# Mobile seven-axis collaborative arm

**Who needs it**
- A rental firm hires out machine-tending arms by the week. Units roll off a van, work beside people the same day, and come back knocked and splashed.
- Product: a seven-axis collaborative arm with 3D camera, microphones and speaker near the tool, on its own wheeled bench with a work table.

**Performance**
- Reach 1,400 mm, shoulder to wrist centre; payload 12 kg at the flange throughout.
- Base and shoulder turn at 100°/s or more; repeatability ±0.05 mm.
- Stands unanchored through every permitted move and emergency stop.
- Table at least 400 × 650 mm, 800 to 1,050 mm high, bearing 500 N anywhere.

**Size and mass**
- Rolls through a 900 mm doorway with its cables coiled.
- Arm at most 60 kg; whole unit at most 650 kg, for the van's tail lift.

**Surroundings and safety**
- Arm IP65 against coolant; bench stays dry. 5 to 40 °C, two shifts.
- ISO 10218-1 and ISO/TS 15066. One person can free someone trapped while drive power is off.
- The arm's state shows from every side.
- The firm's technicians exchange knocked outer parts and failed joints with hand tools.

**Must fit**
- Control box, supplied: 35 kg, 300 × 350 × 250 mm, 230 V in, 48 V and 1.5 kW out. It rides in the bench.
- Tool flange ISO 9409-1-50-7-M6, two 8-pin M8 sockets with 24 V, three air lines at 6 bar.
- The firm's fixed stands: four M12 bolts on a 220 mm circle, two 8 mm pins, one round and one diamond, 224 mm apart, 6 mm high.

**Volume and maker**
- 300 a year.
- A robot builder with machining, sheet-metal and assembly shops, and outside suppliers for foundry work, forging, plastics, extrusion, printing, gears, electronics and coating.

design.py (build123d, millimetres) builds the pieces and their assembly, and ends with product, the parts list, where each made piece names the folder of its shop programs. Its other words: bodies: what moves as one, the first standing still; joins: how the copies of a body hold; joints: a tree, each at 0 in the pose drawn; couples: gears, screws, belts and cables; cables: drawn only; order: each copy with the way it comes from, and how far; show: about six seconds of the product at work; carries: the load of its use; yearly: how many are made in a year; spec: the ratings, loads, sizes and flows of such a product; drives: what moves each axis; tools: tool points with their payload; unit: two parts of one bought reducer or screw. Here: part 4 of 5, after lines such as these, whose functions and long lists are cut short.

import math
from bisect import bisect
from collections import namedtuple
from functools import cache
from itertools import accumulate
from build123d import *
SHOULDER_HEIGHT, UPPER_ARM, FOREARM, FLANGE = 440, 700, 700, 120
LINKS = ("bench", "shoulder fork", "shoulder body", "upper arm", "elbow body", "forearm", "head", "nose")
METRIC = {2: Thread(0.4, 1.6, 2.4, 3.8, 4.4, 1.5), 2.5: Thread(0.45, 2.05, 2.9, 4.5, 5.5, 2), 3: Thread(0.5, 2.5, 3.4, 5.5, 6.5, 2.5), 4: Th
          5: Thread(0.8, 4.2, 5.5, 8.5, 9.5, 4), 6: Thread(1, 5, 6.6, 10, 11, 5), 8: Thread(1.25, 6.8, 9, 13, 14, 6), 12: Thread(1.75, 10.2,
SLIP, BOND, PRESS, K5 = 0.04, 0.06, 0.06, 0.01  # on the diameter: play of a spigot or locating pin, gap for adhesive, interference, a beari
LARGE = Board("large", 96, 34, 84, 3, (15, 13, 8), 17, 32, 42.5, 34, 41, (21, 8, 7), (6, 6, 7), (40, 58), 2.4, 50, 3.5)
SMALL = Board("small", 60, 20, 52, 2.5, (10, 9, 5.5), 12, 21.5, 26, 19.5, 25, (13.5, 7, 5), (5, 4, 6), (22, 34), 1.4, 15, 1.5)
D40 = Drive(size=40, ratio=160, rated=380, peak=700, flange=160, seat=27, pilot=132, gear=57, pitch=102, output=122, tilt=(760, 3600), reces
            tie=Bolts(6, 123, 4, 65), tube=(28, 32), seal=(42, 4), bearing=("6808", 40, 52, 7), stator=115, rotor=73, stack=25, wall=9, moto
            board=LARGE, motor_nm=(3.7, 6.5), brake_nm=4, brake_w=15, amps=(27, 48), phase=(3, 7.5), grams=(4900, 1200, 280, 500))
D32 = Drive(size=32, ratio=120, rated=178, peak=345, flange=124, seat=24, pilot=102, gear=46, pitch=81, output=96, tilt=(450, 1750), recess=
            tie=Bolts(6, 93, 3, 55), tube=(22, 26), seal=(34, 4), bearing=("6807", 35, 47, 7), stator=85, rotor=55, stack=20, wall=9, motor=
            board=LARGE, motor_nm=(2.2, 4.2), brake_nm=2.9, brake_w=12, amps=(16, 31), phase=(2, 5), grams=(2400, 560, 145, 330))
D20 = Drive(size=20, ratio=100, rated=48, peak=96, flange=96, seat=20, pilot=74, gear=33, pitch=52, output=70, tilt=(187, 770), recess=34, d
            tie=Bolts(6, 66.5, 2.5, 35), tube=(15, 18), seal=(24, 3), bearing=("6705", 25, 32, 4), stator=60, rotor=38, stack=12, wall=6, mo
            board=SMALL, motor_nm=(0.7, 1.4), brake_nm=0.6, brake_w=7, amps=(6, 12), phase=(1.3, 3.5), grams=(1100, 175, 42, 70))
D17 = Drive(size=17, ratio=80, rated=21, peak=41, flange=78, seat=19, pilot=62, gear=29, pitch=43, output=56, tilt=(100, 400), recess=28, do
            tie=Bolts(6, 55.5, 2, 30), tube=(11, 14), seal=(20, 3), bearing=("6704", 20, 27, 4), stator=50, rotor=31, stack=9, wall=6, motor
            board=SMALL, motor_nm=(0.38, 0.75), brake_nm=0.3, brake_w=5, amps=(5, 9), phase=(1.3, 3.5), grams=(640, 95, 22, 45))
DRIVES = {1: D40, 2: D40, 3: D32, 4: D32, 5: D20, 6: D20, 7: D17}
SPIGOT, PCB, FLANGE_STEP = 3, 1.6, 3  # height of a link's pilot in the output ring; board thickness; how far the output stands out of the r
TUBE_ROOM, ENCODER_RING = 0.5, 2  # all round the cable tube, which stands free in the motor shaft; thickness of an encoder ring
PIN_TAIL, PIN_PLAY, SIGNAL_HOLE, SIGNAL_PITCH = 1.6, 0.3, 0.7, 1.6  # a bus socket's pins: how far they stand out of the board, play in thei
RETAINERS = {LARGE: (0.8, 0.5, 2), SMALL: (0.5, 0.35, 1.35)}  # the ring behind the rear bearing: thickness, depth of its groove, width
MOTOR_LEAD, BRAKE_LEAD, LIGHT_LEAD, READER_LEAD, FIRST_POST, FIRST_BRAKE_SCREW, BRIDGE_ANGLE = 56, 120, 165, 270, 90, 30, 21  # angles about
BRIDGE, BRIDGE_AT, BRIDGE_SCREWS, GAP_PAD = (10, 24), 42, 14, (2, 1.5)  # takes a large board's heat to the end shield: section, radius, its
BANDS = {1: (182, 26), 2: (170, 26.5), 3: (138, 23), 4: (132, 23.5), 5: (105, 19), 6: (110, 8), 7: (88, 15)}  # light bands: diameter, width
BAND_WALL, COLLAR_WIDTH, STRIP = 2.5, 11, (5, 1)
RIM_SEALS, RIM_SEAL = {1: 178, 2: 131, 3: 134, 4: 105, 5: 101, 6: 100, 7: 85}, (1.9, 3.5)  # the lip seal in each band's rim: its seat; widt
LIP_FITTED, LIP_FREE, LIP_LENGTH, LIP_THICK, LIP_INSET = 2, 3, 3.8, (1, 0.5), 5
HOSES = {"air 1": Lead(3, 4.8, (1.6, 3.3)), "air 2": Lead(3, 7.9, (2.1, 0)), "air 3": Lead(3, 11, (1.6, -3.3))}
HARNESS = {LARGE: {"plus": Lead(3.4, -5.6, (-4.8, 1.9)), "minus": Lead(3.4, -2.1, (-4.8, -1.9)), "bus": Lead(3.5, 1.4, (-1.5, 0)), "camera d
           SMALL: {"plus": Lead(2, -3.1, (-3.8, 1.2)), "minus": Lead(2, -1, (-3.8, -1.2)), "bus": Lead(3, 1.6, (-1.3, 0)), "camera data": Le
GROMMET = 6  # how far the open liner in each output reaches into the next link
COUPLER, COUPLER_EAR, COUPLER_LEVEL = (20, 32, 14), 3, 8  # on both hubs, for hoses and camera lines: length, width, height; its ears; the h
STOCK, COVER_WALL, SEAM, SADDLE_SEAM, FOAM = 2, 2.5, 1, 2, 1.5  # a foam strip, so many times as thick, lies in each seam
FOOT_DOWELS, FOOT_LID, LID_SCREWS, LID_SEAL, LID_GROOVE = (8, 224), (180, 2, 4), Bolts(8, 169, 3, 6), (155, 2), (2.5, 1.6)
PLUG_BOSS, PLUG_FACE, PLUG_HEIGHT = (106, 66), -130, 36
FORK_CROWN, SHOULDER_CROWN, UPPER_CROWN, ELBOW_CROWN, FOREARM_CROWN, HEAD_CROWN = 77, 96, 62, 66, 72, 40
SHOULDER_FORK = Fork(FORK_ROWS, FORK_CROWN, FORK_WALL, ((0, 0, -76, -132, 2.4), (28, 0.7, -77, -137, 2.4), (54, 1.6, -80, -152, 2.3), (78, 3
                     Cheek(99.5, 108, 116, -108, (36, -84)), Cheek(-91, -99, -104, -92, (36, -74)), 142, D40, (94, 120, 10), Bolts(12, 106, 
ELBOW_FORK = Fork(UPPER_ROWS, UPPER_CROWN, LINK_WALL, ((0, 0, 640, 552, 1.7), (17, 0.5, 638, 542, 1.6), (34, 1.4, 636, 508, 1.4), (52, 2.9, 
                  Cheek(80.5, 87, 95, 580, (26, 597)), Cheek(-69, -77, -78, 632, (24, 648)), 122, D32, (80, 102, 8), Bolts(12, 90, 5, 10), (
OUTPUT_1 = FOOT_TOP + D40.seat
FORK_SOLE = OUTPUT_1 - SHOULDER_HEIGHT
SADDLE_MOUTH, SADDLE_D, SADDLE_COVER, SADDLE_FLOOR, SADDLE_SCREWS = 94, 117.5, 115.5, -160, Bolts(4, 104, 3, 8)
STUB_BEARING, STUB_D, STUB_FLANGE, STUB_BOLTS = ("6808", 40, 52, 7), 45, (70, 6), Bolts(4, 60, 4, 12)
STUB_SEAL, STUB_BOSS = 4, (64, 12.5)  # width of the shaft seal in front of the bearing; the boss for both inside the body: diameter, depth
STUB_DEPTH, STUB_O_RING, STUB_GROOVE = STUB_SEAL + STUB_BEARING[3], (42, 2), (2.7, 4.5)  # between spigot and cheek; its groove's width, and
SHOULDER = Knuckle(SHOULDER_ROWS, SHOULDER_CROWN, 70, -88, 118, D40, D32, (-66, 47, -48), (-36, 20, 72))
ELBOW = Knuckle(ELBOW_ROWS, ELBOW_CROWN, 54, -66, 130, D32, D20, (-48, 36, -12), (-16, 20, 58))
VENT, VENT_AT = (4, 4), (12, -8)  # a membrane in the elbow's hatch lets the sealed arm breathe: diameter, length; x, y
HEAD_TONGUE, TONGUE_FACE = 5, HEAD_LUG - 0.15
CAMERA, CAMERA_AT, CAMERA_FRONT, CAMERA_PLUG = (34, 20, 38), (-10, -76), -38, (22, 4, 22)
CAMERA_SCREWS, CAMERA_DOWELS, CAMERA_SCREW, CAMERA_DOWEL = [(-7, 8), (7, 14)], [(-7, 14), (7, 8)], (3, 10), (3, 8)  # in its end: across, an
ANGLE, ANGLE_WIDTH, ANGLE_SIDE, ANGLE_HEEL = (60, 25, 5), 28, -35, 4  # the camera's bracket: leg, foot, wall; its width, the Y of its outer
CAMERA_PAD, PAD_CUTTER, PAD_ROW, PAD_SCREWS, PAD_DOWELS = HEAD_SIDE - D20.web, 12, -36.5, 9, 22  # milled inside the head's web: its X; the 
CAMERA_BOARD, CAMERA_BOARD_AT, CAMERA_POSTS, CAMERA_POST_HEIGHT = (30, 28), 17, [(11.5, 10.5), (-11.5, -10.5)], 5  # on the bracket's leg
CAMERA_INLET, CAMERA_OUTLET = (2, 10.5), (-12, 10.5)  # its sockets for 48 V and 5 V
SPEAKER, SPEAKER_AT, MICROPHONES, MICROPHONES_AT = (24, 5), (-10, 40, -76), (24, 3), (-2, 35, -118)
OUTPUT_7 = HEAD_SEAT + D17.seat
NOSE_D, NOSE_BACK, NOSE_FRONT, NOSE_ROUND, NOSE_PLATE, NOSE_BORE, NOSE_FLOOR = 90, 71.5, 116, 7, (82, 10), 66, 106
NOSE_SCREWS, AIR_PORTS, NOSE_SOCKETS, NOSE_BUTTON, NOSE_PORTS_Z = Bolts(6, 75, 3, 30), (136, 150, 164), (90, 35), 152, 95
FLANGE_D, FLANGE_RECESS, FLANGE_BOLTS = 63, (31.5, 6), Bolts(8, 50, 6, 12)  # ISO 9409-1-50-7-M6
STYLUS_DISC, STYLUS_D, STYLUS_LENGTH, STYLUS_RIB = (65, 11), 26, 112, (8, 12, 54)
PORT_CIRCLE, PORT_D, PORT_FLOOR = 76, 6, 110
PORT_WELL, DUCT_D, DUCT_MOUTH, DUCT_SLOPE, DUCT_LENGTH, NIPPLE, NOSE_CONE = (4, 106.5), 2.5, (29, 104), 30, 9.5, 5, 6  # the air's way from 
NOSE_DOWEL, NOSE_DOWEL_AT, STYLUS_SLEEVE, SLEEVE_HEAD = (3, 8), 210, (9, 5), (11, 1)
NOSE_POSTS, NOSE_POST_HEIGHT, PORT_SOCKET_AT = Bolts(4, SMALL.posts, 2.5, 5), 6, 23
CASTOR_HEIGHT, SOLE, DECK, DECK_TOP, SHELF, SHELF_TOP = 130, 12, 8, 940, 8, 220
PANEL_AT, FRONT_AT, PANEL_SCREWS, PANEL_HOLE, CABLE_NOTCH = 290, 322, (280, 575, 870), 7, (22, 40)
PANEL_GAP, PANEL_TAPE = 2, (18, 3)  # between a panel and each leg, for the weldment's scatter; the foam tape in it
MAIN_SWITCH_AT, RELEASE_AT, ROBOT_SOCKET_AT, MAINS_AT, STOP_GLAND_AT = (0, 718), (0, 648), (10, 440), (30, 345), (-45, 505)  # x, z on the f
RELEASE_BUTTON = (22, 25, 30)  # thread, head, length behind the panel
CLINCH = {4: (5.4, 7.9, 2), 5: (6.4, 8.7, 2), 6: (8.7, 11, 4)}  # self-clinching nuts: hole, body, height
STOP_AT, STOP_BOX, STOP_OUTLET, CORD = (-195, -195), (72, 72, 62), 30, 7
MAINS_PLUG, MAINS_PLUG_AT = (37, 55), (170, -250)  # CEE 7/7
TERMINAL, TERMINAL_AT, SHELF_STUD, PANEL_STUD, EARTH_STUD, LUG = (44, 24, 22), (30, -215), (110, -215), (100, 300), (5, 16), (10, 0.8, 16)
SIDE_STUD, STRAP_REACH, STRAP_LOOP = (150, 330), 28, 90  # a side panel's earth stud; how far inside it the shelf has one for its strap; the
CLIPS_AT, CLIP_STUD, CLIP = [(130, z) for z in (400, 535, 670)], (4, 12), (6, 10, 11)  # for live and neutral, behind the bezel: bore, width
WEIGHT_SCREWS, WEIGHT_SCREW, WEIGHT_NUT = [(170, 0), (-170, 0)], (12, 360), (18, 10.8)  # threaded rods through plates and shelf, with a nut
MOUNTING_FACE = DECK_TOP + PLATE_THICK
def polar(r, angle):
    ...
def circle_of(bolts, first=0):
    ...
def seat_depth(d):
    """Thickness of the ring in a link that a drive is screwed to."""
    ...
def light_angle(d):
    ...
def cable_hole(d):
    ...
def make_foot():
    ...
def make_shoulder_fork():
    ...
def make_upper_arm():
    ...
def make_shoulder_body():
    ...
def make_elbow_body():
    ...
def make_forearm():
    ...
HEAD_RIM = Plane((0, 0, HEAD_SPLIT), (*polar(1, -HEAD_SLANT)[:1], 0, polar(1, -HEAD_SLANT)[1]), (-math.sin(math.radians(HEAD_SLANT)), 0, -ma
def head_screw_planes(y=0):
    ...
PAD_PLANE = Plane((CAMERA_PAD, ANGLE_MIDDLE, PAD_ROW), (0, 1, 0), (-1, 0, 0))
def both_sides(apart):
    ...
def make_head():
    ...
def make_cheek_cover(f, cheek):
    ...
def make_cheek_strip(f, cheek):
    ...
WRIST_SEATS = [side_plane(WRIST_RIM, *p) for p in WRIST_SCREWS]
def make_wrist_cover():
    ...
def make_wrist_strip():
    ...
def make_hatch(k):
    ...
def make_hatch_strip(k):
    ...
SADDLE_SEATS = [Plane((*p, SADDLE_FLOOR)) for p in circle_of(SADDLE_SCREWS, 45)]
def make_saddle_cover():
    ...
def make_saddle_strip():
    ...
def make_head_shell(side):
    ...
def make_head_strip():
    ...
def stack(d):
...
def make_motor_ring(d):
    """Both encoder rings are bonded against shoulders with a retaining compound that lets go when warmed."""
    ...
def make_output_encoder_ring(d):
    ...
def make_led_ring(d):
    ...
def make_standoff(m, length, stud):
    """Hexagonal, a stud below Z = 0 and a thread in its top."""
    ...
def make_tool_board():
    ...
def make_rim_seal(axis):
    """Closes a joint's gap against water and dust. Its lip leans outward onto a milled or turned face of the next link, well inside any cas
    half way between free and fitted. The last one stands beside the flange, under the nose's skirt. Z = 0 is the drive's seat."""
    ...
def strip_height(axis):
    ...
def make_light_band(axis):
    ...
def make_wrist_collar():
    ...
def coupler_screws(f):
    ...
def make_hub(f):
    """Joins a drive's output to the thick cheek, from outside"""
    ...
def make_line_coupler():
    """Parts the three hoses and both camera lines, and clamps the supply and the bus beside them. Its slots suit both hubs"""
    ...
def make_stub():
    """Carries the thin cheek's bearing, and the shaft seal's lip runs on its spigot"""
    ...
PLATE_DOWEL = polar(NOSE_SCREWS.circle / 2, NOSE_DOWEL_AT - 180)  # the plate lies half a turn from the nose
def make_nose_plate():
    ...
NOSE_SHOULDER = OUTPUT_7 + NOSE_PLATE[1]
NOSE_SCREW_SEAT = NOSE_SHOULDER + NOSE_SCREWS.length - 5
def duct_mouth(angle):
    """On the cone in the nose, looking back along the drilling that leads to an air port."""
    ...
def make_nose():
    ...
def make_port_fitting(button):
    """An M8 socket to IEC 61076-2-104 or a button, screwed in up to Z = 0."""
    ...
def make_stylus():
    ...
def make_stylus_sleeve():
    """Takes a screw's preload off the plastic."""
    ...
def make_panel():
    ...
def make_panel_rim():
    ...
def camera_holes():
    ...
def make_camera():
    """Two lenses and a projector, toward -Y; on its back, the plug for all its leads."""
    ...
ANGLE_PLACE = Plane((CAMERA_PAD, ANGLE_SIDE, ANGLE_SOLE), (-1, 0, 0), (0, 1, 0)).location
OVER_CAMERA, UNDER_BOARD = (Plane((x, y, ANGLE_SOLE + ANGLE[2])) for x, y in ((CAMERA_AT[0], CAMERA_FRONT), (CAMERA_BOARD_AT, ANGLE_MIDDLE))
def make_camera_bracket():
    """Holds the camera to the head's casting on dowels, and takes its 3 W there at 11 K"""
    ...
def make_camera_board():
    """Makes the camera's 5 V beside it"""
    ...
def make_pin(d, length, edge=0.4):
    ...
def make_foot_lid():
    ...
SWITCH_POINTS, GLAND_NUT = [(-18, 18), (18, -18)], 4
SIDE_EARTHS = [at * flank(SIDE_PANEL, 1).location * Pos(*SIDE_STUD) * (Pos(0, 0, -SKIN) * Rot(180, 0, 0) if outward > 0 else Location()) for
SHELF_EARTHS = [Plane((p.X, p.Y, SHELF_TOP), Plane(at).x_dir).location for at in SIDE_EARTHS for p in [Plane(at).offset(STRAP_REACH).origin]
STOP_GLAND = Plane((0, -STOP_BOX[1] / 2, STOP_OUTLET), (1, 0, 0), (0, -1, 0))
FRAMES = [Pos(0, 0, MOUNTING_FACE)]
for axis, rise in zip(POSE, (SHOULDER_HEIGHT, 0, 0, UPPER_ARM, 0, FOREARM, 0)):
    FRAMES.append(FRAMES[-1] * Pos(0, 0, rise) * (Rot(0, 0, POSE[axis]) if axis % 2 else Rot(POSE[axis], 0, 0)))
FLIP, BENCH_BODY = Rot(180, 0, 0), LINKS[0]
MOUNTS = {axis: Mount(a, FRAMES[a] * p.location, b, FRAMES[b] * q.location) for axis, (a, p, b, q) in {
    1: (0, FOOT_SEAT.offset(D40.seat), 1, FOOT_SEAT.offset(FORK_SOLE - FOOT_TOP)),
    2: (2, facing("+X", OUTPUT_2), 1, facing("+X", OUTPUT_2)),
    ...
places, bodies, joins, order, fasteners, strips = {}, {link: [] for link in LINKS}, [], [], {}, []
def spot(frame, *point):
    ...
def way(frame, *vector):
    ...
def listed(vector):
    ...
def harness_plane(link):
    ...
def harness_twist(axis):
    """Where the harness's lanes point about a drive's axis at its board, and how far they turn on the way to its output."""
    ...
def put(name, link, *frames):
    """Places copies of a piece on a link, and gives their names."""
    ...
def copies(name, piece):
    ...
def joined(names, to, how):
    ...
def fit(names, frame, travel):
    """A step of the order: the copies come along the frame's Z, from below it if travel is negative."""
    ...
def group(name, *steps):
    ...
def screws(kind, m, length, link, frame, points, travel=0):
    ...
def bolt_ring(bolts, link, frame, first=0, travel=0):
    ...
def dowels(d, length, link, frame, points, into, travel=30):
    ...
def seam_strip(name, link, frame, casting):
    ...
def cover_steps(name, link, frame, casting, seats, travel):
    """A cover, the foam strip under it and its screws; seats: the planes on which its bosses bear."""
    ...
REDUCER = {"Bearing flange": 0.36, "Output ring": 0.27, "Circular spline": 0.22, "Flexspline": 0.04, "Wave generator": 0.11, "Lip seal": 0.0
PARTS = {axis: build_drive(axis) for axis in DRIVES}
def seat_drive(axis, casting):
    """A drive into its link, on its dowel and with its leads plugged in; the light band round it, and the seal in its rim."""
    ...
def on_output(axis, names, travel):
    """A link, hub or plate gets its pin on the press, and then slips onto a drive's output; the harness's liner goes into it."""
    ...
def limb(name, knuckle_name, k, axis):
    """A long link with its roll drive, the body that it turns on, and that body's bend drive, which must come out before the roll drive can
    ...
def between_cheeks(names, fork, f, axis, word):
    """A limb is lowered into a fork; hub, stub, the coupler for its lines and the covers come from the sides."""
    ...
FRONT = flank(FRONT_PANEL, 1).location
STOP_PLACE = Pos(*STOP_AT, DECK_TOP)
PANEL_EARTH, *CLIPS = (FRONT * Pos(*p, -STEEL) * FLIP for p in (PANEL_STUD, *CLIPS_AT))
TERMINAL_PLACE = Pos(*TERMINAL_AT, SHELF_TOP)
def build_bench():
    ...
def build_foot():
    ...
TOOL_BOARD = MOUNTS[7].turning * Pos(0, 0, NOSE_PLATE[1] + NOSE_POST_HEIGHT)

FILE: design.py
CAMERA_BOARD_TOP = UNDER_BOARD.offset(CAMERA_POST_HEIGHT + PCB).location


def build_camera(head):
    """Camera and board go onto the bracket, and that onto its dowels in the head."""
    link, frame, (x, z), (d, pin), (_, deep, high) = LINKS[6], FRAMES[6], CAMERA_AT, CAMERA_DOWEL, SMALL.lead_socket
    pad, leg, posts, top = (frame * at for at in (PAD_PLANE.location, OVER_CAMERA.location, UNDER_BOARD.location, CAMERA_BOARD_TOP))
    bracket, board = put("Camera bracket", link, frame * ANGLE_PLACE), put("Camera board", link, top * Pos(0, 0, -PCB))
    sockets = put("Lead connector small", link, top * Pos(*CAMERA_INLET) * Pos(-high / 2, 0) * Rot(0, 90, 0), top * Pos(*CAMERA_OUTLET) * Pos(deep / 2, 0))
    unit = group("camera", {"put": bracket}, dowels(d, pin, link, leg * Pos(0, 0, -ANGLE[2] - pin / 2), CAMERA_DOWELS, bracket, -20),
                 fit(put("Camera", link, frame * Pos(x, CAMERA_FRONT, z)), frame, -20), screws("ISO4762", *CAMERA_SCREW, link, leg, CAMERA_SCREWS),
                 fit(put("Camera standoff", link, *[posts * Pos(*p) for p in CAMERA_POSTS]), frame, 30),
                 fit(group("camera board", {"put": board}, fit(joined(sockets, board, "solder"), frame, 20)), frame, 30), screws("ISO4762", SMALL.m, NOSE_POSTS.length, link, top, CAMERA_POSTS))
    return [dowels(d, pin, link, pad * Pos(0, 0, -pin / 2), both_sides(PAD_DOWELS), head), {"put": unit, "path": [listed(way(pad, 0, 0, pin)), listed(way(frame, 0, 0, -60))]},
            screws("ISO4762", *CAMERA_SCREW, link, pad * Pos(0, 0, ANGLE[2]), both_sides(PAD_SCREWS))]


def build_head():
    """The cover comes along the flange's axis, over the camera."""
    link, frame = LINKS[6], FRAMES[6]
    head, shells, side = put("Head", link, frame), put("Speaker shell", link, frame), frame * Rot(90, 0, 0)
    sound = [joined(put(name, link, frame * Pos(*at) * Rot(90, 0, 0)), shells, "glue")[0] for name, at in (("Speaker", SPEAKER_AT), ("Microphone array", MICROPHONES_AT))]
    shells = shells + joined(put("Camera shell", link, frame), shells, "glue")
    tongues = [frame * plane.location for plane in head_screw_planes(TONGUE_FACE)]
    inserts = [fit(joined(put("Insert M3x4", link, at), [shells[1 - k % 2]], "press"), at, 30) for k, at in enumerate(tongues)]
    panel, seam = joined(put("Panel", link, frame), shells[1:], "glue"), frame * HEAD_RIM.location
    sensors = group("sensor cover", {"put": shells[:1]}, fit(sound, side, 60), fit(shells[1:], side, 40), *inserts,
                    fit(panel, side, 30), fit(joined(put("Panel rim", link, frame), panel, "glue"), side, 30))
    return [*on_output(6, head, 130), *seat_drive(7, head), fit(seam_strip("Head", link, frame, head), seam, 60), *build_camera(head), fit(sensors, frame, -150),
            *[screws("ISO10642", 3, 16, link, frame * plane.offset(-0.05).location, [(0, 0)]) for plane in head_screw_planes()]]


def build_nose():
    link, frame, plate = LINKS[7], FRAMES[7], MOUNTS[7].turning
    board, nose, flange = put("Tool board", link, TOOL_BOARD), put("Nose", link, frame), frame * Pos(0, 0, FLANGE)
    sockets = put("Bus connector small", link, TOOL_BOARD * Pos(SMALL.plug_in + SMALL.socket[1], 0, PCB))
    sockets += put("Lead connector small", link, *[TOOL_BOARD * Rot(0, 0, a) * Pos(SMALL.lead_socket[1] - PORT_SOCKET_AT, 0, PCB) for a in (*NOSE_SOCKETS, NOSE_BUTTON)])
    ports = [(name, frame * radial(NOSE_D / 2, a, NOSE_PORTS_Z).location) for name, angles in (("Tool socket", NOSE_SOCKETS), ("Guide button", [NOSE_BUTTON])) for a in angles]
    cartridges = joined(put("Air port", link, *[frame * Pos(*polar(PORT_CIRCLE / 2, a), PORT_FLOOR) for a in AIR_PORTS]), nose, "press")
    nipples = [{"put": joined(put("Hose nipple", link, at), nose, "glue"), "path": [listed(way(at, 0, 0, 15)), listed(way(frame, 0, 0, -40))]} for a in AIR_PORTS for at in [frame * duct_mouth(a).location]]
    fitted = group("nose", {"put": nose}, *nipples, fit(cartridges, frame, 20), *[fit(put(name, link, at), at, 20) for name, at in ports])
    disc, stylus, bolts = put("Nose plate", link, plate), put("Stylus", link, flange), circle_of(FLANGE_BOLTS)[::2]
    return [*on_output(7, disc, 40), dowels(*NOSE_DOWEL, link, plate * Pos(0, 0, NOSE_PLATE[1] - NOSE_DOWEL[1] / 2), [PLATE_DOWEL], disc),
            fit(put("Tool standoff", link, *[plate * Pos(*p, NOSE_PLATE[1]) for p in circle_of(NOSE_POSTS, 45)]), frame, 30),
            fit(group("tool board", {"put": board}, fit(joined(sockets, board, "solder"), frame, 20)), frame, 30), bolt_ring(NOSE_POSTS, link, TOOL_BOARD * Pos(0, 0, PCB), 45),
            fit(fitted, frame, 50), bolt_ring(NOSE_SCREWS, link, frame * Pos(0, 0, NOSE_SCREW_SEAT)),
            fit(stylus, frame, 20), fit(put("Stylus sleeve", link, *[flange * Pos(*p) for p in bolts]), frame, STYLUS_LENGTH + 20),
            screws("ISO4762", 6, FLANGE_BOLTS.length, link, flange * Pos(0, 0, STYLUS_SLEEVE[1]), bolts, STYLUS_LENGTH + 20)]


def build_arm():
    """From the bench outward."""
    fork = put("Shoulder fork", LINKS[1], FRAMES[1])
    steps = build_bench() + build_foot() + on_output(1, fork, FORK_CROWN - FORK_SOLE + 30)
    steps += cover_steps("Saddle cover", LINKS[1], FRAMES[1], fork, SADDLE_SEATS, FORK_CROWN - SADDLE_FLOOR + 20)
    upper_arm, limb_2 = limb("Upper arm", "Shoulder body", SHOULDER, 2)
    steps += between_cheeks(limb_2, fork, SHOULDER_FORK, 2, "Shoulder")
    forearm, limb_4 = limb("Forearm", "Elbow body", ELBOW, 4)
    steps += between_cheeks(limb_4, upper_arm, ELBOW_FORK, 4, "Elbow") + seat_drive(6, forearm) + build_head() + build_nose()
    order.extend(steps + cover_steps("Wrist cover", LINKS[5], FRAMES[5], forearm, WRIST_SEATS, 50))


build_arm()


# ================================================================ cables inside the arm
# No output grips the harness: it twists from plug to plug, and has a bow or loop to draw on at both axes that turn twice round.
# The loops by which the nose and the head's cover come off with their plugs in are not drawn
THIN_LEAD, MAINS_CORE, ROBOT_CABLE, HOSE_LEVEL = 1.2, 2.8, 18, 99.7
PLUG_RUN = {1: 28, 2: 50, 3: 18, 4: 34, 5: 13.5, 6: 58.5, 7: 7.5}  # straight length at each board's link socket
# The corners (x, z) of the harness in each link; in the foot, x is the product's Y.
COUPLED = {link: (f.thick.pad + f.hub[2] + COUPLER_LEVEL, f.axis - coupler_screws(f)[0][0]) for link, f in ((1, SHOULDER_FORK), (3, ELBOW_FORK))}
WAYS = {0: [(PLUG_FACE + 12, PLUG_HEIGHT), (-88, PLUG_HEIGHT)], 1: [(0, -180), (36, -180), (48, -208), (72, -208), (COUPLED[1][0], -128), (COUPLED[1][0], 0)], 2: [(0, 82)],
        3: [(40, 330), (30, 440), (48, 500), (COUPLED[3][0], 580), (COUPLED[3][0], UPPER_ARM)],
        4: [(0, 95)], 5: [(28, 300), (25, 380), (55, 455), (105, 540)], 6: [(36, 0)], 7: [(0, NOSE_SHOULDER + NOSE_POST_HEIGHT + PCB + SMALL.socket[2] / 2)]}
FOOT_BOW = [(-62, 16), (34, 16), (34, 45)]  # of hoses and camera lines
HEAD_LOOP, HEAD_BOW = [(2, 0), (2, 16), (16, 32), (16, 52), (-12, 52), (-12, 28)], [(-29, 0), (-29, 37), (-6, 37)]  # across the last board and behind it: supply and bus; hoses


def cable(d, finish, corners, radius=0):
    """A cable along corners (link, point); its bends are rounded as far as there is room, to radius at most."""
    links, points = [c[0] for c in corners], [Vector(c[1]) for c in corners]
    ways = [(b - a).normalized() for a, b in zip(points, points[1:])]
    turns = [0, *(math.tan(math.radians(a.get_angle(b)) / 2) for a, b in zip(ways, ways[1:])), 0]
    room = [0.97 * (b - a).length / max(s + t, 1e-6) for a, b, s, t in zip(points, points[1:], turns, turns[1:])]
    through = [(links[0], points[0], ways[0])]
    for k in range(1, len(ways)):
        cut = turns[k] * min(room[k - 1], room[k], radius or 3.6 * d)
        through += [(links[k], points[k] - ways[k - 1] * cut, ways[k - 1]), (links[k], points[k] + ways[k] * cut, ways[k])] if turns[k] > 0.06 else [(links[k], points[k], (ways[k - 1] + ways[k]).normalized())]
    return {"d": d, "finish": finish, "through": [[link, listed(p), listed(v)] for link, p, v in through + [(links[-1], points[-1], ways[-1])]]}


def corners_in(link, points, lane, frame=None):
    return [(LINKS[link], spot(frame or harness_plane(link), x, 0, z) + way(harness_plane(link), 0, lane, 0)) for x, z in points]


def socket_level(d):
    return stack(d).top - d.board.socket[2] / 2


def in_tube(axis, name, level):
    """From that level over a drive's board to beyond the grommet in its output; the leads twist from one link's side to the other's."""
    d, m, (start, twist) = DRIVES[axis], MOUNTS[axis], harness_twist(axis)
    n, z0 = max(1, math.ceil(abs(twist) / 32)), stack(d).top + 20
    stations = [(0, level), *[(k, z0 + (-10 - z0) * k / n) for k in range(n + 1)], (n, GROMMET)]
    return [(LINKS[m.carrier if 2 * k < n else m.driven], spot(m.fixed * Rot(0, 0, start + twist * k / n), *HARNESS[d.board][name].place, z)) for k, z in stations]


def at_board(axis, lane, level, *radii):
    return corners_in(MOUNTS[axis].carrier, [(r, level) for r in radii], lane, MOUNTS[axis].fixed)


def behind_last_board(points, lane, level):
    return corners_in(MOUNTS[7].carrier, [(x, level - depth) for x, depth in points], lane, MOUNTS[7].fixed)


def lead_in(link, name):
    return HARNESS[LARGE if link < 4 else SMALL][name]


def chain(link, name):
    """From the board before this link to the one after it; the foot's starts at the socket, the nose's ends on the tool board."""
    lane = lead_in(link, name).lane

    def end(axis):
        b, level = DRIVES[axis].board, socket_level(DRIVES[axis])
        if MOUNTS[axis].carrier == link:
            return at_board(axis, lane, level, -b.plug_out, -b.plug_out - PLUG_RUN[axis])
        loop = behind_last_board(HEAD_LOOP, lane, level) if axis == 7 else []
        return at_board(axis, lane, level, b.plug_in) + loop + in_tube(axis, name, level - 12 * bool(loop))

    last = end(link + 1)[::-1] if link < 7 else corners_in(7, [(-SMALL.plug_in, WAYS[7][0][1])], lane)
    return (end(link) if link else []) + corners_in(link, WAYS[link], lane) + last


def lengths_of(name, axes):
    """From the foot's socket, over the boards and through the tubes of so many axes, in three lengths that meet in the couplers."""
    lengths = [[]]
    for axis in range(1, axes + 1):
        d, link = DRIVES[axis], axis - 1
        lane, level, points = HARNESS[d.board][name].lane, stack(d).top - d.board.socket[2] - 2, WAYS[link] if axis < 7 else []
        if link in COUPLED:
            x, z = COUPLED[link]
            lengths[-1] += corners_in(link, points[:-1] + [(x, z - COUPLER[0] / 2)], lane)
            lengths, points = lengths + [[]], [(x, z + COUPLER[0] / 2), points[-1]]
        if axis == 1:
            past = corners_in(link, FOOT_BOW, lane) + in_tube(axis, name, FOOT_BOW[-1][1] - OUTPUT_1)
        else:
            past = (behind_last_board(HEAD_BOW, lane, level) if axis == 7 else at_board(axis, lane, level, -d.board.plug_out - PLUG_RUN[axis])) + in_tube(axis, name, level)
        lengths[-1] += corners_in(link, points, lane) + (past if MOUNTS[axis].carrier < axis else past[::-1])
    return lengths


CAMERA_BACK = CAMERA_FRONT + CAMERA[1] + CAMERA_PLUG[1]


def camera_line(name):
    """The data pair goes to the camera's plug, the supply to the camera board."""
    lane, (*inner, last), (x, z) = HARNESS[SMALL][name].lane, lengths_of(name, 6), CAMERA_AT
    if name == "camera data":
        tail = corners_in(6, [(33, 0), (30, -40), (26, z), (x + 5, z)], lane) + corners_in(6, [(x + 5, z)], CAMERA_BACK)
    else:
        tail = corners_in(6, [(33, 0), (30, -20)], lane) + [(LINKS[6], spot(FRAMES[6] * CAMERA_BOARD_TOP, *CAMERA_INLET, up)) for up in (18, SMALL.lead_socket[1])]
    return [*inner, last + tail]


def air_line(name, angle):
    """To the nipple of one of the nose's ports."""
    (*inner, last), mouth = lengths_of(name, 7), duct_mouth(angle)
    rise, bend = way(FRAMES[7], 0, 0, HOSE_LEVEL - OUTPUT_7 - GROMMET), mouth.offset((DUCT_MOUTH[1] - HOSE_LEVEL) / polar(1, DUCT_SLOPE)[1])
    return [*inner, last + [(LINKS[7], p) for p in (last[-1][1] + rise, spot(FRAMES[7], *bend.origin), spot(FRAMES[7], *mouth.offset(NIPPLE).origin))]]


def cores(size, link, frame, points, shifts):
    """Cores side by side along the same points. shifts: each core's colour and offset."""
    return [cable(size, f"{colour} rubber", [(LINKS[link], spot(frame, *p) + way(frame, *shift)) for p in points]) for colour, shift in shifts]


def pair(colour, angle):
    """Two thin cores, across that direction."""
    return [(c, (*polar(side * 0.55 * THIN_LEAD, angle + 90), 0)) for c, side in ((colour, 1), ("black", -1))]


def drive_leads(axis):
    """To the board from the motor's three phases, the brake, the encoder reader and the light ring."""
    d, s, m, b = DRIVES[axis], stack(DRIVES[axis]), MOUNTS[axis], DRIVES[axis].board
    strip, hole, beside, (_, deep, high) = strip_height(axis) + STRIP[0] / 2 - d.seat, polar(d.mount.circle / 2, light_angle(d)), d.pilot / 2 + 1.5, b.lead_socket
    phases = [(colour, (*polar(0.58 * d.phase[0], MOTOR_LEAD + 120 * k), 0)) for k, colour in enumerate(("orange", "yellow", "brown"))]
    leads = [(d.phase[0], [*[(*motor_lead_at(d), z) for z in (s.shield + 0.5, s.brake - 2)], (*polar(b.motor_at, MOTOR_LEAD), s.board + b.motor_socket[1])], phases),
             (THIN_LEAD, [(*polar(min(b.brake_at, d.brake[0] / 2 - 1), BRAKE_LEAD), s.brake - d.brake[1]), (*polar(b.brake_at, BRAKE_LEAD), s.board + deep)], pair("red", BRAKE_LEAD)),
             (THIN_LEAD, [(*polar(b.reader[1] / 2, READER_LEAD), s.reader - PCB / 2), (*polar(b.lead_at - deep / 2, READER_LEAD), s.board + high - 1.2)], pair("grey", READER_LEAD)),
             (THIN_LEAD, [(*polar(d.flange / 2, light_angle(d)), strip), (*hole, strip), (*hole, -d.seat - 1), (*polar(beside, light_angle(d)), -d.seat - seat_depth(d) - 4), (*polar(beside, LIGHT_LEAD), s.shield),
                          *[(*polar(r, LIGHT_LEAD), s.board + high / 2) for r in (beside, b.lead_at + deep / 2)]], pair("white", LIGHT_LEAD))]
    return [core for size, points, shifts in leads for core in cores(size, m.carrier, m.fixed, points, shifts)]


def head_leads():
    """The camera board's 5 V, speaker and microphones to the camera's plug; sockets and button to the tool board."""
    (x, z), (mx, my, mz), back, (_, deep, high) = CAMERA_AT, MICROPHONES_AT, CAMERA_BACK, SMALL.lead_socket
    outlet, round_end = spot(CAMERA_BOARD_TOP, CAMERA_OUTLET[0] - deep / 2, CAMERA_OUTLET[1], high / 2), CAMERA_PAD - ANGLE[0] - 6
    return [*cores(THIN_LEAD, 6, FRAMES[6], [outlet, (round_end, outlet.Y, outlet.Z), (round_end, back + 8, z + 6), (x - 6, back + 8, z + 6), (x - 6, back, z + 6)], [("red", (0.5, 0.5, 0.5)), ("black", (-0.5, -0.5, -0.5))]),
            *cores(THIN_LEAD, 6, FRAMES[6], [(x - 4, SPEAKER_AT[1] - SPEAKER[1], z - 7), (x - 4, back, z - 7)], pair("red", 90)),
            *cores(THIN_LEAD, 6, FRAMES[6], [(mx, my - MICROPHONES[1], mz), (mx, 15, mz), (mx, 0, z - 9), (mx, back, z - 9)], pair("grey", 90)),
            *[core for a in (*NOSE_SOCKETS, NOSE_BUTTON) for core in cores(THIN_LEAD, 7, FRAMES[7], [(*polar(r, a), NOSE_PORTS_Z) for r in (PORT_SOCKET_AT, NOSE_D / 2 - 13)], pair("red", a))]]

def bench_cables():
    """The robot cable, the stop button's lead and the mains cord; from the terminal, live and neutral through their clips to the switch, and an earth wire each to
    front panel and shelf; from the shelf, a strap to each side panel; the release button's pair."""
    lying = lambda d, finish, radius, *points: cable(d, finish, [(BENCH_BODY, p) for p in points], radius)
    front = lambda p, out: (p[0], -FRONT_AT - out, p[1])
    x, floor, level = STOP_AT[0], ROBOT_CABLE / 2, MOUNTING_FACE + PLUG_HEIGHT
    pole = lambda k, up=0: spot(TERMINAL_PLACE, 8 * k - 12, 0, TERMINAL[2] + up)
    clipped = lambda clip, k, up: spot(clip, (k - 0.5) * MAINS_CORE - CLIP[2], -up, CLIP[0] / 2 + 1)
    barrel = lambda lug, back=0, up=0: spot(lug, -LUG[2] - back, 0, 2 + up)
    return [lying(ROBOT_CABLE, "black rubber", 160, (0, PLUG_FACE - 120, level), (0, -400, level), (-70, -410, 760), (-140, -450, 300), (-175, -520, floor), (100, -520, floor), (100, -250, floor), (-150, -250, floor),
                  (-130, -470, 60), (-60, -540, 250), (10, -550, 440), front(ROBOT_SOCKET_AT, 120)),
            lying(CORD, "black rubber", 120, spot(STOP_PLACE, *STOP_GLAND.offset(-10).origin), (x, -400, DECK_TOP + STOP_OUTLET), (-230, -450, 480), (-170, -500, 390), front(STOP_GLAND_AT, 110), front(STOP_GLAND_AT, -8)),
            lying(CORD, "grey rubber", 120, *[spot(TERMINAL_PLACE, 0, -TERMINAL[1] / 2 - out, TERMINAL[2] / 2) for out in (0, 35)], front(MAINS_AT, -60), front(MAINS_AT, 110), (170, -420, 200),
                  (MAINS_PLUG_AT[0], -350, MAINS_PLUG[0] / 2), (*MAINS_PLUG_AT, MAINS_PLUG[0] / 2)),
            *[lying(MAINS_CORE, f"{colour} rubber", 20, pole(k), pole(k, 40 - 4 * k), clipped(CLIPS[0], k, -45), clipped(CLIPS[-1], k, 45), front(at, -110 + 4 * k), front(at, -40))
              for k, colour in enumerate(("brown", "blue")) for at in [(8 * k - 4, MAIN_SWITCH_AT[1])]],
            lying(MAINS_CORE, "#9acd32 rubber", 20, pole(2), pole(2, 58), barrel(PANEL_EARTH, 30), barrel(PANEL_EARTH)),
            lying(MAINS_CORE, "#9acd32 rubber", 20, pole(3), pole(3, 22), *[barrel(SHELF_EARTHS[-1], *off) for off in ((20, 42), (16, 0), (0, 0))]),
            *[lying(MAINS_CORE, "#9acd32 rubber", 30, barrel(side), barrel(side, STRAP_LOOP), barrel(shelf, STRAP_LOOP), barrel(shelf)) for side, shelf in zip(SIDE_EARTHS, SHELF_EARTHS)],
            *cores(MAINS_CORE, 0, FRONT, [(*RELEASE_AT, -RELEASE_BUTTON[2]), (*RELEASE_AT, -60), (*ROBOT_SOCKET_AT, -60), (*ROBOT_SOCKET_AT, -12)], [("red", (-3, 0, 0)), ("orange", (3, 0, 0))])]


cables = [cable(lead_in(link, name).d, f"{colour} rubber", chain(link, name)) for link in WAYS for name, colour in (("plus", "red"), ("minus", "black"), ("bus", "green"))]
cables += [cable(HARNESS[SMALL][name].d, "violet rubber", length) for name in ("camera data", "camera supply") for length in camera_line(name)]
cables += [cable(hose.d, "#4fa3e0 plastic", length) for (name, hose), angle in zip(HOSES.items(), AIR_PORTS) for length in air_line(name, angle)]
cables += [*[lead for axis in DRIVES for lead in drive_leads(axis)], *head_leads(), *bench_cables()]


# ================================================================ the list of pieces
def made(material, finish, *names):
    return {name: {"folder": name.lower().replace(" ", "_"), "material": material, "finish": finish} for name in names}


def bought(name, material, finish, grams, *threads):
    return {"bought": name, "material": material, "finish": finish, "grams": round(grams, 1), **({"threads": list(threads)} if threads else {})}


def thread(m, start, end, male=False, pitch=0):
    return {"male": male, "d": m, "pitch": pitch or METRIC[m].pitch, "from": listed(start), "to": listed(end)}


def threads_of(sets):
    return [thread(h.thread, h.plane.from_local_coords(p), h.plane.from_local_coords((*p, -h.thread_depth))) for h in sets for p in h.points]


def standoff(m, length, stud):
    return bought(f"hexagon standoff M{m:g} x {length:g}, male and female", "brass C360", "nickel", 0.025 * m * m * length, thread(m, (0, 0, 0), (0, 0, -stud), True), thread(m, (0, 0, length), (0, 0, max(1, length - 9))))


def standoff_length(d):
    return stack(d).brake - stack(d).reader


def encoder_ring(d, bore):
    return bought(f"magnetic encoder ring {bore:g} x {ring_d(d)} x {ENCODER_RING}", "stainless steel 430", "dark grey steel", 0.006 * (ring_d(d) ** 2 - bore ** 2) * ENCODER_RING)


def drive_pieces(d):
    reducer, stator, rotor, brake = d.grams
    unit = f"strain wave reducer size {d.size}, {d.ratio}:1, with crossed-roller bearing for a tilting moment of {d.tilt[0]} Nm running, {d.tilt[1]} Nm static"
    holds = f"spring-applied brake 48 V {d.brake_w} W, {d.brake_nm:g} Nm, {d.brake[0]} x {d.brake[1]}, its disc sliding on four flats"
    motor, tapped_in = f"frameless motor {d.stator} x {d.stack}, 48 V, {d.motor_nm[0]:g} Nm at {d.amps[0]} A, peak {d.motor_nm[1]:g} Nm at {d.amps[1]} A", {"Bearing flange": band_threads(d), "Output ring": output_threads(d), "Circular spline": tie_threads(d)}
    parts = {kind: bought(unit, *(("rubber NBR", "black rubber") if kind == "Lip seal" else ("bearing steel 100Cr6", "steel")), share * reducer, *threads_of(tapped_in.get(kind, ()))) for kind, share in REDUCER.items()}
    parts.update({"Stator": bought(motor, "electrical steel M270-35A", "copper", stator), "Rotor": bought(motor, "steel C45", "nickel", rotor),
                  "Brake": bought(holds, "mild steel S235", "zinc steel", 0.94 * brake), "Brake disc": bought(holds, "steel C45", "dark grey steel", 0.06 * brake),
                  "O-ring": {"bought": "ORING {:g}x{:g}".format(*o_ring(d))}, "Wave spring": {**bought(f"wave spring for bearing {d.bearing[0]}, 0.3 thick, 2 high when free", "spring steel", "blackened steel", d.bearing[2] ** 2 / 2500), "flexible": True},
                  "Motor encoder ring": encoder_ring(d, d.bearing[1] - 2), "Output encoder ring": encoder_ring(d, d.tube[1] - 1), "Standoff": standoff(d.board.m, standoff_length(d), bite(d) - 0.5),
                  "Lead sleeve": bought(f"insulating sleeve {d.phase[1]:g} mm", "PVC", "black plastic", 0.1),
                  "Tube seal": bought(f"radial shaft seal {d.tube[1]} x {d.seal[0]} x {d.seal[1]}, low friction", "rubber FKM", "brown rubber", d.seal[0] / 12),
                  "Retainer": {**bought(f"retaining ring for a {d.bearing[1]} mm shaft, light series, {RETAINERS[d.board][0]:g} thick", "spring steel", "blackened steel", d.bearing[1] ** 2 / 1100), "flexible": True},
                  "Grommet": bought(f"open cable bushing {d.tube[0]} x {cable_hole(d)}", "acetal (POM)", "black plastic", cable_hole(d) / 25),
                  "LED ring": bought(f"RGB LED strip 12 V 1 W, closed to {d.flange} mm", "PC", "white plastic", d.flange / 25)})
    return {**{f"{kind} {d.size}": part for kind, part in parts.items()}, **made("aluminium 6061-T6", "black anodised aluminium", f"Motor housing {d.size}", f"End shield {d.size}", f"Cable tube {d.size}"),
            **made("alloy steel 42CrMo4", "steel", f"Motor shaft {d.size}"), **made("aluminium 6061-T6", "aluminium", *[f"Heat bridge {d.size}"] * large(d)),
            **{f"Bearing {d.bearing[0]} {side} ring": bought("sealed ball bearing {} ({} x {} x {})".format(*d.bearing), "bearing steel 100Cr6", "steel", share * (d.bearing[2] ** 2 - d.bearing[1] ** 2) * d.bearing[3] / 230)
               for side, share in (("outer", 0.68), ("inner", 0.32))}}


def board_pieces(b):
    return {**made("FR4", "green", f"Servo board {b.name}"), f"Encoder reader {b.name}": bought(f"reader for two absolute encoder rings, {b.name}, two opposed heads for each, with a battery-less turn counter, 23 bit, 3.3 V", "PC", "green plastic", b.d / 10),
            **{f"{kind} connector {b.name}": bought(f"keyed, latching board connector with strain relief, {what}", "PA6-GF30", finish, math.prod(size) / 600) for kind, what, finish, size in (
                ("Bus", f"2 power poles {b.amps} A and 4 poles 3 A, tails {PCB + PIN_TAIL:g} long", "black plastic", b.socket), ("Motor", f"3 poles {b.amps} A", "yellow plastic", b.motor_socket), ("Lead", f"4 poles 2 A, {b.name}", "white plastic", b.lead_socket))}}


WHITE, BLACK = "#f1f1ef paint", "#1b1b1d paint"
CASTOR = "levelling castor 100 mm, 400 kg: its pedal sets the foot down, and its swivel locks in one position"
HEAVY, STOP, SWITCH = "heavy connector size 10 B, 48 V 40 A, with data and three air contacts", "emergency stop station, two normally closed contacts", "main switch 230 V 16 A"
PORT_THREAD = thread(8, (0, 0, 0), (0, 0, -13), True, 1)
pieces = {
    **made("aluminium A356", WHITE, "Foot", "Shoulder fork", "Shoulder body", "Upper arm", "Elbow body", "Forearm", "Head"),
    **made("PC-ABS", WHITE, "Saddle cover", "Shoulder drive cover", "Shoulder bearing cover", "Shoulder hatch", "Elbow drive cover", "Elbow bearing cover", "Elbow hatch", "Wrist cover", "Speaker shell", "Camera shell"),
    **made("PA12", "#d2261f paint", "Stylus"), **made("acrylic", "#26282c clear plastic", "Panel"), **made("acrylic", "black plastic", "Panel rim"), **made("PC", "#92948f plastic", *[f"Light band {axis}" for axis in BANDS]),
    **made("aluminium 6061-T6", "aluminium", "Shoulder hub", "Elbow hub", "Stub", "Wrist collar", "Nose plate", "Nose", "Foot lid", "Camera bracket"),
    **made("aluminium 6061-T6", BLACK, "Adapter plate"), **made("FR4", "green", "Servo board elbow", "Tool board", "Camera board"),
    **made("mild steel S235", BLACK, "Leg", "Leg sole", "Shelf", "Counterweight", "Deck", "Table", "Table rib", "Near bracket", "Far bracket", "Box bracket", "Front panel"), **made("mild steel S235", WHITE, "Side panel"),
    **made("acrylic", "white plastic", "Bezel", "Diffuser"),
    **{name: piece for d in (D40, D32, D20, D17) for name, piece in drive_pieces(d).items()}, **board_pieces(LARGE), **board_pieces(SMALL), **fasteners,
    **{f"Rim seal {axis}": bought(f"axial lip seal for a {seat} mm seat, lip {LIP_FREE} high when free, {LIP_FITTED} when fitted", "rubber NBR", "dark grey rubber", seat / 40) for axis, seat in RIM_SEALS.items()},
    **{name: bought(f"self-adhesive closed-cell EPDM foam strip, {COVER_WALL:g} wide, cut to length", "foam", "dark grey rubber", 0.5) for name in strips},
    "Panel tape": bought("self-adhesive foam tape {} x {}".format(*PANEL_TAPE), "foam", "black rubber", 6), "Gap pad": bought(f"thermal gap pad {GAP_PAD[0]} mm, 6 W/mK", "silicone", "grey rubber", 1.5),
    "Line coupler": bought("multiple coupler for three 3 mm hoses, 10 bar, and two shielded pairs, with a cable clamp", "PA6-GF30", "black plastic", 16),
    "Tool standoff": standoff(NOSE_POSTS.m, NOSE_POST_HEIGHT, 4), "Camera standoff": standoff(SMALL.m, CAMERA_POST_HEIGHT, 4),
    "Tool socket": bought("M8 panel socket, 8 poles, A-coded, 24 V", "brass C360", "nickel", 7, PORT_THREAD), "Guide button": bought("sealed push button M8, 24 V", "stainless steel 304", "steel", 7, PORT_THREAD),
    "Insert M3x4": {"bought": "INSERT M3x4"}, "Air port": bought("barbed push-in cartridge for 3 mm hose, 10 bar", "brass C360", "#1565c0 plastic", 0.6),
    "Hose nipple": bought("nipple for hose 3 x 2", "brass C360", "nickel", 0.3), "Stylus sleeve": bought("headed compression limiter sleeve for M6, 9 x 5", "mild steel S235", "zinc steel", 1.2),
    "Stub seal": bought(f"radial shaft seal {STUB_D} x {STUB_BEARING[2]} x {STUB_SEAL}", "rubber NBR", "black rubber", 4), "Stub O-ring": {"bought": "ORING {}x{}".format(*STUB_O_RING)},
    "Vent": bought(f"membrane vent plug {VENT[0]} mm, IP67", "PA6", "grey plastic", 0.1),
    "Lid seal": {"bought": "ORING {}x{}".format(*LID_SEAL)}, **{f"Clinch nut M{m}": {"bought": f"CLINCH M{m}"} for m in CLINCH},
    "Earth stud": {"bought": "STUD M{}x{}".format(*EARTH_STUD)}, "Earth nut": {"bought": f"ISO4032 M{EARTH_STUD[0]}"}, "Earth lug": bought("toothed ring terminal M5, 1.5 mm2", "brass C260", "tin", 1.2),
    "Clip stud": {"bought": "STUD M{}x{}".format(*CLIP_STUD)}, "Clip nut": {"bought": f"ISO4032 M{CLIP_STUD[0]}"}, "Cable clip": bought(f"P-clip {CLIP[0]} mm", "PA6", "black plastic", 0.6),
    "Weight rod": bought("threaded rod M{} x {}, cut to length".format(*WEIGHT_SCREW), "mild steel S235", "zinc steel", 262, *[thread(WEIGHT_SCREW[0], (0, 0, WEIGHT_SCREW[1] / 2), (0, 0, end), True) for end in (0, WEIGHT_SCREW[1])]),
    "Weight nut": {"bought": f"ISO4032 M{WEIGHT_SCREW[0]}"},
    "Screw plug": bought("screw plug M16 x 1.5", "brass C360", "nickel", 12, thread(16, (0, 0, 0), (0, 0, -8), True, 1.5)),
    "Mains terminal": bought("covered mains terminal L, N, PE, 250 V, with a T10A fuse in the live pole", "PA6", "grey plastic", 30),
    "Camera": bought("3D camera module with audio codec, 5 V 3 W", "aluminium 6061-T6", "black anodised aluminium", 55, *threads_of(camera_holes()[:1])),
    "Speaker": bought("waterproof speaker 24 mm, 8 ohm 1 W", "ABS", "black plastic", 5),
    "Microphone array": bought("microphone array behind a waterproof membrane, 5 V", "PC", "green plastic", 3),
    "Heavy socket": bought(HEAVY, "aluminium A380", "#2a2a2c paint", 150), "Heavy plug": bought(HEAVY, "aluminium A380", "#2a2a2c paint", 260),
    "Castor plate": bought(CASTOR, "mild steel S235", "zinc steel", 300), "Castor fork": bought(CASTOR, "mild steel S235", "zinc steel", 450), "Wheel": bought(CASTOR, "PA6", "grey plastic", 230),
    "Castor lever": bought(CASTOR, "mild steel S235", "zinc steel", 320), "Castor foot": bought(CASTOR, "rubber NBR", "black rubber", 30),
    "Release button": bought("push button 22 mm, hold to run, 48 V 3 A", "stainless steel 304", "steel", 30, thread(RELEASE_BUTTON[0], (0, 0, 0), (0, 0, -14), True, 1)),
    "Release nut": bought("lock nut M22 x 1", "brass C360", "nickel", 6, thread(RELEASE_BUTTON[0], (0, 0, 0), (0, 0, GLAND_NUT), pitch=1)),
    "Stop box": bought(STOP, "PC", "#e8b400 plastic", 170, thread(16, STOP_GLAND.origin, STOP_GLAND.offset(-10).origin, pitch=1.5)), "Stop button": bought(STOP, "PC", "#d2261f plastic", 30),
    "Main switch": bought(SWITCH, "PA6", "#e8b400 plastic", 80), "Switch knob": bought(SWITCH, "PA6", "#d2261f plastic", 20),
    "Gland": bought("cable gland M16 x 1.5", "PA6", "black plastic", 8, thread(16, (0, 0, 0), (0, 0, -8), True, 1.5)),
    "Mains plug": bought("earthed mains plug 230 V 16 A, moulded on its cord", "PVC", "grey plastic", 45),
    "Gland nut": bought("lock nut M16 x 1.5", "brass C360", "nickel", 7, thread(16, (0, 0, 0), (0, 0, GLAND_NUT), pitch=1.5))}


if __name__ == "__main__":
    assembly = Compound(children=[
        places["Foot"][0] * make_foot(),  # Foot-1
        places["Shoulder fork"][0] * make_shoulder_fork(),  # Shoulder fork-1
        places["Shoulder body"][0] * make_shoulder_body(),  # Shoulder body-1
        places["Upper arm"][0] * make_upper_arm(),  # Upper arm-1
        places["Elbow body"][0] * make_elbow_body(),  # Elbow body-1
        places["Forearm"][0] * make_forearm(),  # Forearm-1
        places["Head"][0] * make_head(),  # Head-1
        places["Saddle cover"][0] * make_saddle_cover(),  # Saddle cover-1
        places["Shoulder drive cover"][0] * make_cheek_cover(SHOULDER_FORK, SHOULDER_FORK.thick),  # Shoulder drive cover-1
        places["Shoulder bearing cover"][0] * make_cheek_cover(SHOULDER_FORK, SHOULDER_FORK.thin),  # Shoulder bearing cover-1
        places["Shoulder hatch"][0] * make_hatch(SHOULDER),  # Shoulder hatch-1
        places["Elbow drive cover"][0] * make_cheek_cover(ELBOW_FORK, ELBOW_FORK.thick),  # Elbow drive cover-1
        places["Elbow bearing cover"][0] * make_cheek_cover(ELBOW_FORK, ELBOW_FORK.thin),  # Elbow bearing cover-1
        places["Elbow hatch"][0] * make_hatch(ELBOW),  # Elbow hatch-1
        places["Vent"][0] * make_ring(1, VENT[0] - BOND, -VENT[1], 0, 0.3),  # Vent-1
        places["Wrist cover"][0] * make_wrist_cover(),  # Wrist cover-1
        places["Speaker shell"][0] * make_head_shell(1),  # Speaker shell-1
        places["Camera shell"][0] * make_head_shell(-1),  # Camera shell-1
        places["Saddle cover strip"][0] * make_saddle_strip(),  # Saddle cover strip-1
        places["Shoulder drive cover strip"][0] * make_cheek_strip(SHOULDER_FORK, SHOULDER_FORK.thick),  # Shoulder drive cover strip-1
        places["Shoulder bearing cover strip"][0] * make_cheek_strip(SHOULDER_FORK, SHOULDER_FORK.thin),  # Shoulder bearing cover strip-1
        places["Shoulder hatch strip"][0] * make_hatch_strip(SHOULDER),  # Shoulder hatch strip-1
        places["Elbow drive cover strip"][0] * make_cheek_strip(ELBOW_FORK, ELBOW_FORK.thick),  # Elbow drive cover strip-1
        places["Elbow bearing cover strip"][0] * make_cheek_strip(ELBOW_FORK, ELBOW_FORK.thin),  # Elbow bearing cover strip-1
        places["Elbow hatch strip"][0] * make_hatch_strip(ELBOW),  # Elbow hatch strip-1
        places["Wrist cover strip"][0] * make_wrist_strip(),  # Wrist cover strip-1
        places["Head strip"][0] * make_head_strip(),  # Head strip-1
        *copies("Insert M3x4", make_ring(3, 4, -4, 0)),  # Insert M3x4
        places["Foot lid"][0] * make_foot_lid(),  # Foot lid-1
        places["Shoulder hub"][0] * make_hub(SHOULDER_FORK),  # Shoulder hub-1
        places["Elbow hub"][0] * make_hub(ELBOW_FORK),  # Elbow hub-1
        *copies("Line coupler", make_line_coupler()),  # Line coupler
        *copies("Stub", make_stub()),  # Stub
        *copies("Stub seal", make_shaft_seal(STUB_D, STUB_BEARING[2], -STUB_SEAL, 0)),  # Stub seal
        *copies("Stub O-ring", make_o_ring(*STUB_O_RING)),  # Stub O-ring
        places["Wrist collar"][0] * make_wrist_collar(),  # Wrist collar-1
        places["Light band 1"][0] * make_light_band(1),  # Light band 1-1
        places["Light band 2"][0] * make_light_band(2),  # Light band 2-1
        places["Light band 3"][0] * make_light_band(3),  # Light band 3-1
        places["Light band 4"][0] * make_light_band(4),  # Light band 4-1
        places["Light band 5"][0] * make_light_band(5),  # Light band 5-1
        places["Light band 6"][0] * make_light_band(6),  # Light band 6-1
        places["Light band 7"][0] * make_light_band(7),  # Light band 7-1
        places["Rim seal 1"][0] * make_rim_seal(1),  # Rim seal 1-1
        places["Rim seal 2"][0] * make_rim_seal(2),  # Rim seal 2-1
        places["Rim seal 3"][0] * make_rim_seal(3),  # Rim seal 3-1
        places["Rim seal 4"][0] * make_rim_seal(4),  # Rim seal 4-1
        places["Rim seal 5"][0] * make_rim_seal(5),  # Rim seal 5-1
        places["Rim seal 6"][0] * make_rim_seal(6),  # Rim seal 6-1
        places["Rim seal 7"][0] * make_rim_seal(7),  # Rim seal 7-1
        places["Panel"][0] * make_panel(),  # Panel-1
        places["Panel rim"][0] * make_panel_rim(),  # Panel rim-1
        places["Camera"][0] * make_camera(),  # Camera-1
        places["Camera bracket"][0] * make_camera_bracket(),  # Camera bracket-1
        places["Camera board"][0] * make_camera_board(),  # Camera board-1
        *copies("Camera standoff", make_standoff(SMALL.m, CAMERA_POST_HEIGHT, 4)),  # Camera standoff
        places["Speaker"][0] * make_pin(*SPEAKER),  # Speaker-1
        places["Microphone array"][0] * make_pin(*MICROPHONES),  # Microphone array-1
        places["Nose plate"][0] * make_nose_plate(),  # Nose plate-1
        *copies("Tool standoff", make_standoff(NOSE_POSTS.m, NOSE_POST_HEIGHT, 4)),  # Tool standoff
        places["Tool board"][0] * make_tool_board(),  # Tool board-1
        places["Nose"][0] * make_nose(),  # Nose-1
        *copies("Tool socket", make_port_fitting(button=False)),  # Tool socket
        places["Guide button"][0] * make_port_fitting(button=True),  # Guide button-1
        *copies("Air port", make_ring(3, PORT_D + PRESS, 0, NOSE_FRONT - PORT_FLOOR - 0.5, 0.2)),  # Air port
        *copies("Hose nipple", make_ring(1.6, DUCT_D - BOND, -NIPPLE, NIPPLE)),  # Hose nipple
        places["Stylus"][0] * make_stylus(),  # Stylus-1
        *copies("Stylus sleeve", make_stylus_sleeve()),  # Stylus sleeve
        places["Lid seal"][0] * make_o_ring(*LID_SEAL),  # Lid seal-1
        *copies("Bearing flange 40", make_bearing_flange(D40)),  # Bearing flange 40
        *copies("Output ring 40", make_output_ring(D40)),  # Output ring 40
        *copies("Circular spline 40", make_circular_spline(D40)),  # Circular spline 40
        *copies("Flexspline 40", make_flexspline(D40)),  # Flexspline 40
        *copies("Wave generator 40", make_wave_generator(D40)),  # Wave generator 40
        *copies("Lip seal 40", make_lip_seal(D40)),  # Lip seal 40
        *copies("Tube seal 40", make_tube_seal(D40)),  # Tube seal 40
        *copies("Cable tube 40", make_cable_tube(D40)),  # Cable tube 40
        *copies("O-ring 40", make_o_ring(*o_ring(D40))),  # O-ring 40
        *copies("Motor housing 40", make_motor_housing(D40)),  # Motor housing 40
        *copies("Stator 40", make_stator(D40)),  # Stator 40
        *copies("Motor shaft 40", make_motor_shaft(D40)),  # Motor shaft 40
        *copies("Rotor 40", make_rotor(D40)),  # Rotor 40
        *copies("Wave spring 40", make_wave_spring(D40)),  # Wave spring 40
        *copies("End shield 40", make_end_shield(D40)),  # End shield 40
        *copies("Retainer 40", make_retainer(D40)),  # Retainer 40
        *copies("Heat bridge 40", make_heat_bridge(D40)),  # Heat bridge 40
        *copies("Brake 40", make_brake(D40)),  # Brake 40
        *copies("Brake disc 40", make_brake_disc(D40)),  # Brake disc 40
        *copies("Motor encoder ring 40", make_motor_ring(D40)),  # Motor encoder ring 40
        *copies("Output encoder ring 40", make_output_encoder_ring(D40)),  # Output encoder ring 40
        *copies("Standoff 40", make_standoff(D40.board.m, standoff_length(D40), bite(D40) - 0.5)),  # Standoff 40
        *copies("LED ring 40", make_led_ring(D40)),  # LED ring 40
        *copies("Lead sleeve 40", make_lead_sleeve(D40)),  # Lead sleeve 40
        *copies("Grommet 40", make_grommet(D40)),  # Grommet 40
        *copies("Bearing 6808 outer ring", make_bearing(D40.bearing, inner=False)),  # Bearing 6808 outer ring
        *copies("Bearing 6808 inner ring", make_bearing(D40.bearing, inner=True)),  # Bearing 6808 inner ring
        *copies("Bearing flange 32", make_bearing_flange(D32)),  # Bearing flange 32
        *copies("Output ring 32", make_output_ring(D32)),  # Output ring 32
        *copies("Circular spline 32", make_circular_spline(D32)),  # Circular spline 32
        *copies("Flexspline 32", make_flexspline(D32)),  # Flexspline 32
        *copies("Wave generator 32", make_wave_generator(D32)),  # Wave generator 32
        *copies("Lip seal 32", make_lip_seal(D32)),  # Lip seal 32
        *copies("Tube seal 32", make_tube_seal(D32)),  # Tube seal 32
        *copies("Cable tube 32", make_cable_tube(D32)),  # Cable tube 32
        *copies("O-ring 32", make_o_ring(*o_ring(D32))),  # O-ring 32
        *copies("Motor housing 32", make_motor_housing(D32)),  # Motor housing 32
        *copies("Stator 32", make_stator(D32)),  # Stator 32
        *copies("Motor shaft 32", make_motor_shaft(D32)),  # Motor shaft 32
        *copies("Rotor 32", make_rotor(D32)),  # Rotor 32
        *copies("Wave spring 32", make_wave_spring(D32)),  # Wave spring 32
        *copies("End shield 32", make_end_shield(D32)),  # End shield 32
        *copies("Retainer 32", make_retainer(D32)),  # Retainer 32
        *copies("Heat bridge 32", make_heat_bridge(D32)),  # Heat bridge 32
        *copies("Brake 32", make_brake(D32)),  # Brake 32
        *copies("Brake disc 32", make_brake_disc(D32)),  # Brake disc 32
        *copies("Motor encoder ring 32", make_motor_ring(D32)),  # Motor encoder ring 32
        *copies("Output encoder ring 32", make_output_encoder_ring(D32)),  # Output encoder ring 32
        *copies("Standoff 32", make_standoff(D32.board.m, standoff_length(D32), bite(D32) - 0.5)),  # Standoff 32
        *copies("LED ring 32", make_led_ring(D32)),  # LED ring 32
        *copies("Lead sleeve 32", make_lead_sleeve(D32)),  # Lead sleeve 32
        *copies("Grommet 32", make_grommet(D32)),  # Grommet 32
        *copies("Bearing 6807 outer ring", make_bearing(D32.bearing, inner=False)),  # Bearing 6807 outer ring
        *copies("Bearing 6807 inner ring", make_bearing(D32.bearing, inner=True)),  # Bearing 6807 inner ring
        *copies("Bearing flange 20", make_bearing_flange(D20)),  # Bearing flange 20
        *copies("Output ring 20", make_output_ring(D20)),  # Output ring 20
        *copies("Circular spline 20", make_circular_spline(D20)),  # Circular spline 20
        *copies("Flexspline 20", make_flexspline(D20)),  # Flexspline 20
        *copies("Wave generator 20", make_wave_generator(D20)),  # Wave generator 20
        *copies("Lip seal 20", make_lip_seal(D20)),  # Lip seal 20
        *copies("Tube seal 20", make_tube_seal(D20)),  # Tube seal 20
        *copies("Cable tube 20", make_cable_tube(D20)),  # Cable tube 20
        *copies("O-ring 20", make_o_ring(*o_ring(D20))),  # O-ring 20
        *copies("Motor housing 20", make_motor_housing(D20)),  # Motor housing 20
        *copies("Stator 20", make_stator(D20)),  # Stator 20
        *copies("Motor shaft 20", make_motor_shaft(D20)),  # Motor shaft 20
        *copies("Rotor 20", make_rotor(D20)),  # Rotor 20
        *copies("Wave spring 20", make_wave_spring(D20)),  # Wave spring 20
        *copies("End shield 20", make_end_shield(D20)),  # End shield 20
        *copies("Retainer 20", make_retainer(D20)),  # Retainer 20
        *copies("Brake 20", make_brake(D20)),  # Brake 20
        *copies("Brake disc 20", make_brake_disc(D20)),  # Brake disc 20
        *copies("Motor encoder ring 20", make_motor_ring(D20)),  # Motor encoder ring 20
        *copies("Output encoder ring 20", make_output_encoder_ring(D20)),  # Output encoder ring 20
        *copies("Standoff 20", make_standoff(D20.board.m, standoff_length(D20), bite(D20) - 0.5)),  # Standoff 20
        *copies("LED ring 20", make_led_ring(D20)),  # LED ring 20
        *copies("Lead sleeve 20", make_lead_sleeve(D20)),  # Lead sleeve 20
        *copies("Grommet 20", make_grommet(D20)),  # Grommet 20
        *copies("Bearing 6705 outer ring", make_bearing(D20.bearing, inner=False)),  # Bearing 6705 outer ring
        *copies("Bearing 6705 inner ring", make_bearing(D20.bearing, inner=True)),  # Bearing 6705 inner ring
        places["Bearing flange 17"][0] * make_bearing_flange(D17),  # Bearing flange 17-1
        places["Output ring 17"][0] * make_output_ring(D17),  # Output ring 17-1
        places["Circular spline 17"][0] * make_circular_spline(D17),  # Circular spline 17-1
        places["Flexspline 17"][0] * make_flexspline(D17),  # Flexspline 17-1
        places["Wave generator 17"][0] * make_wave_generator(D17),  # Wave generator 17-1
        places["Lip seal 17"][0] * make_lip_seal(D17),  # Lip seal 17-1
        places["Tube seal 17"][0] * make_tube_seal(D17),  # Tube seal 17-1
        places["Cable tube 17"][0] * make_cable_tube(D17),  # Cable tube 17-1
        places["O-ring 17"][0] * make_o_ring(*o_ring(D17)),  # O-ring 17-1
        places["Motor housing 17"][0] * make_motor_housing(D17),  # Motor housing 17-1
        places["Stator 17"][0] * make_stator(D17),  # Stator 17-1
        places["Motor shaft 17"][0] * make_motor_shaft(D17),  # Motor shaft 17-1
        places["Rotor 17"][0] * make_rotor(D17),  # Rotor 17-1
        places["Wave spring 17"][0] * make_wave_spring(D17),  # Wave spring 17-1
        places["End shield 17"][0] * make_end_shield(D17),  # End shield 17-1
        places["Retainer 17"][0] * make_retainer(D17),  # Retainer 17-1
        places["Brake 17"][0] * make_brake(D17),  # Brake 17-1
        places["Brake disc 17"][0] * make_brake_disc(D17),  # Brake disc 17-1
        places["Motor encoder ring 17"][0] * make_motor_ring(D17),  # Motor encoder ring 17-1
        places["Output encoder ring 17"][0] * make_output_encoder_ring(D17),  # Output encoder ring 17-1
        *copies("Standoff 17", make_standoff(D17.board.m, standoff_length(D17), bite(D17) - 0.5)),  # Standoff 17
        places["LED ring 17"][0] * make_led_ring(D17),  # LED ring 17-1
        places["Lead sleeve 17"][0] * make_lead_sleeve(D17),  # Lead sleeve 17-1
        places["Grommet 17"][0] * make_grommet(D17),  # Grommet 17-1
        *copies("Bearing 6704 outer ring", make_bearing(D17.bearing, inner=False)),  # Bearing 6704 outer ring
        *copies("Bearing 6704 inner ring", make_bearing(D17.bearing, inner=True)),  # Bearing 6704 inner ring
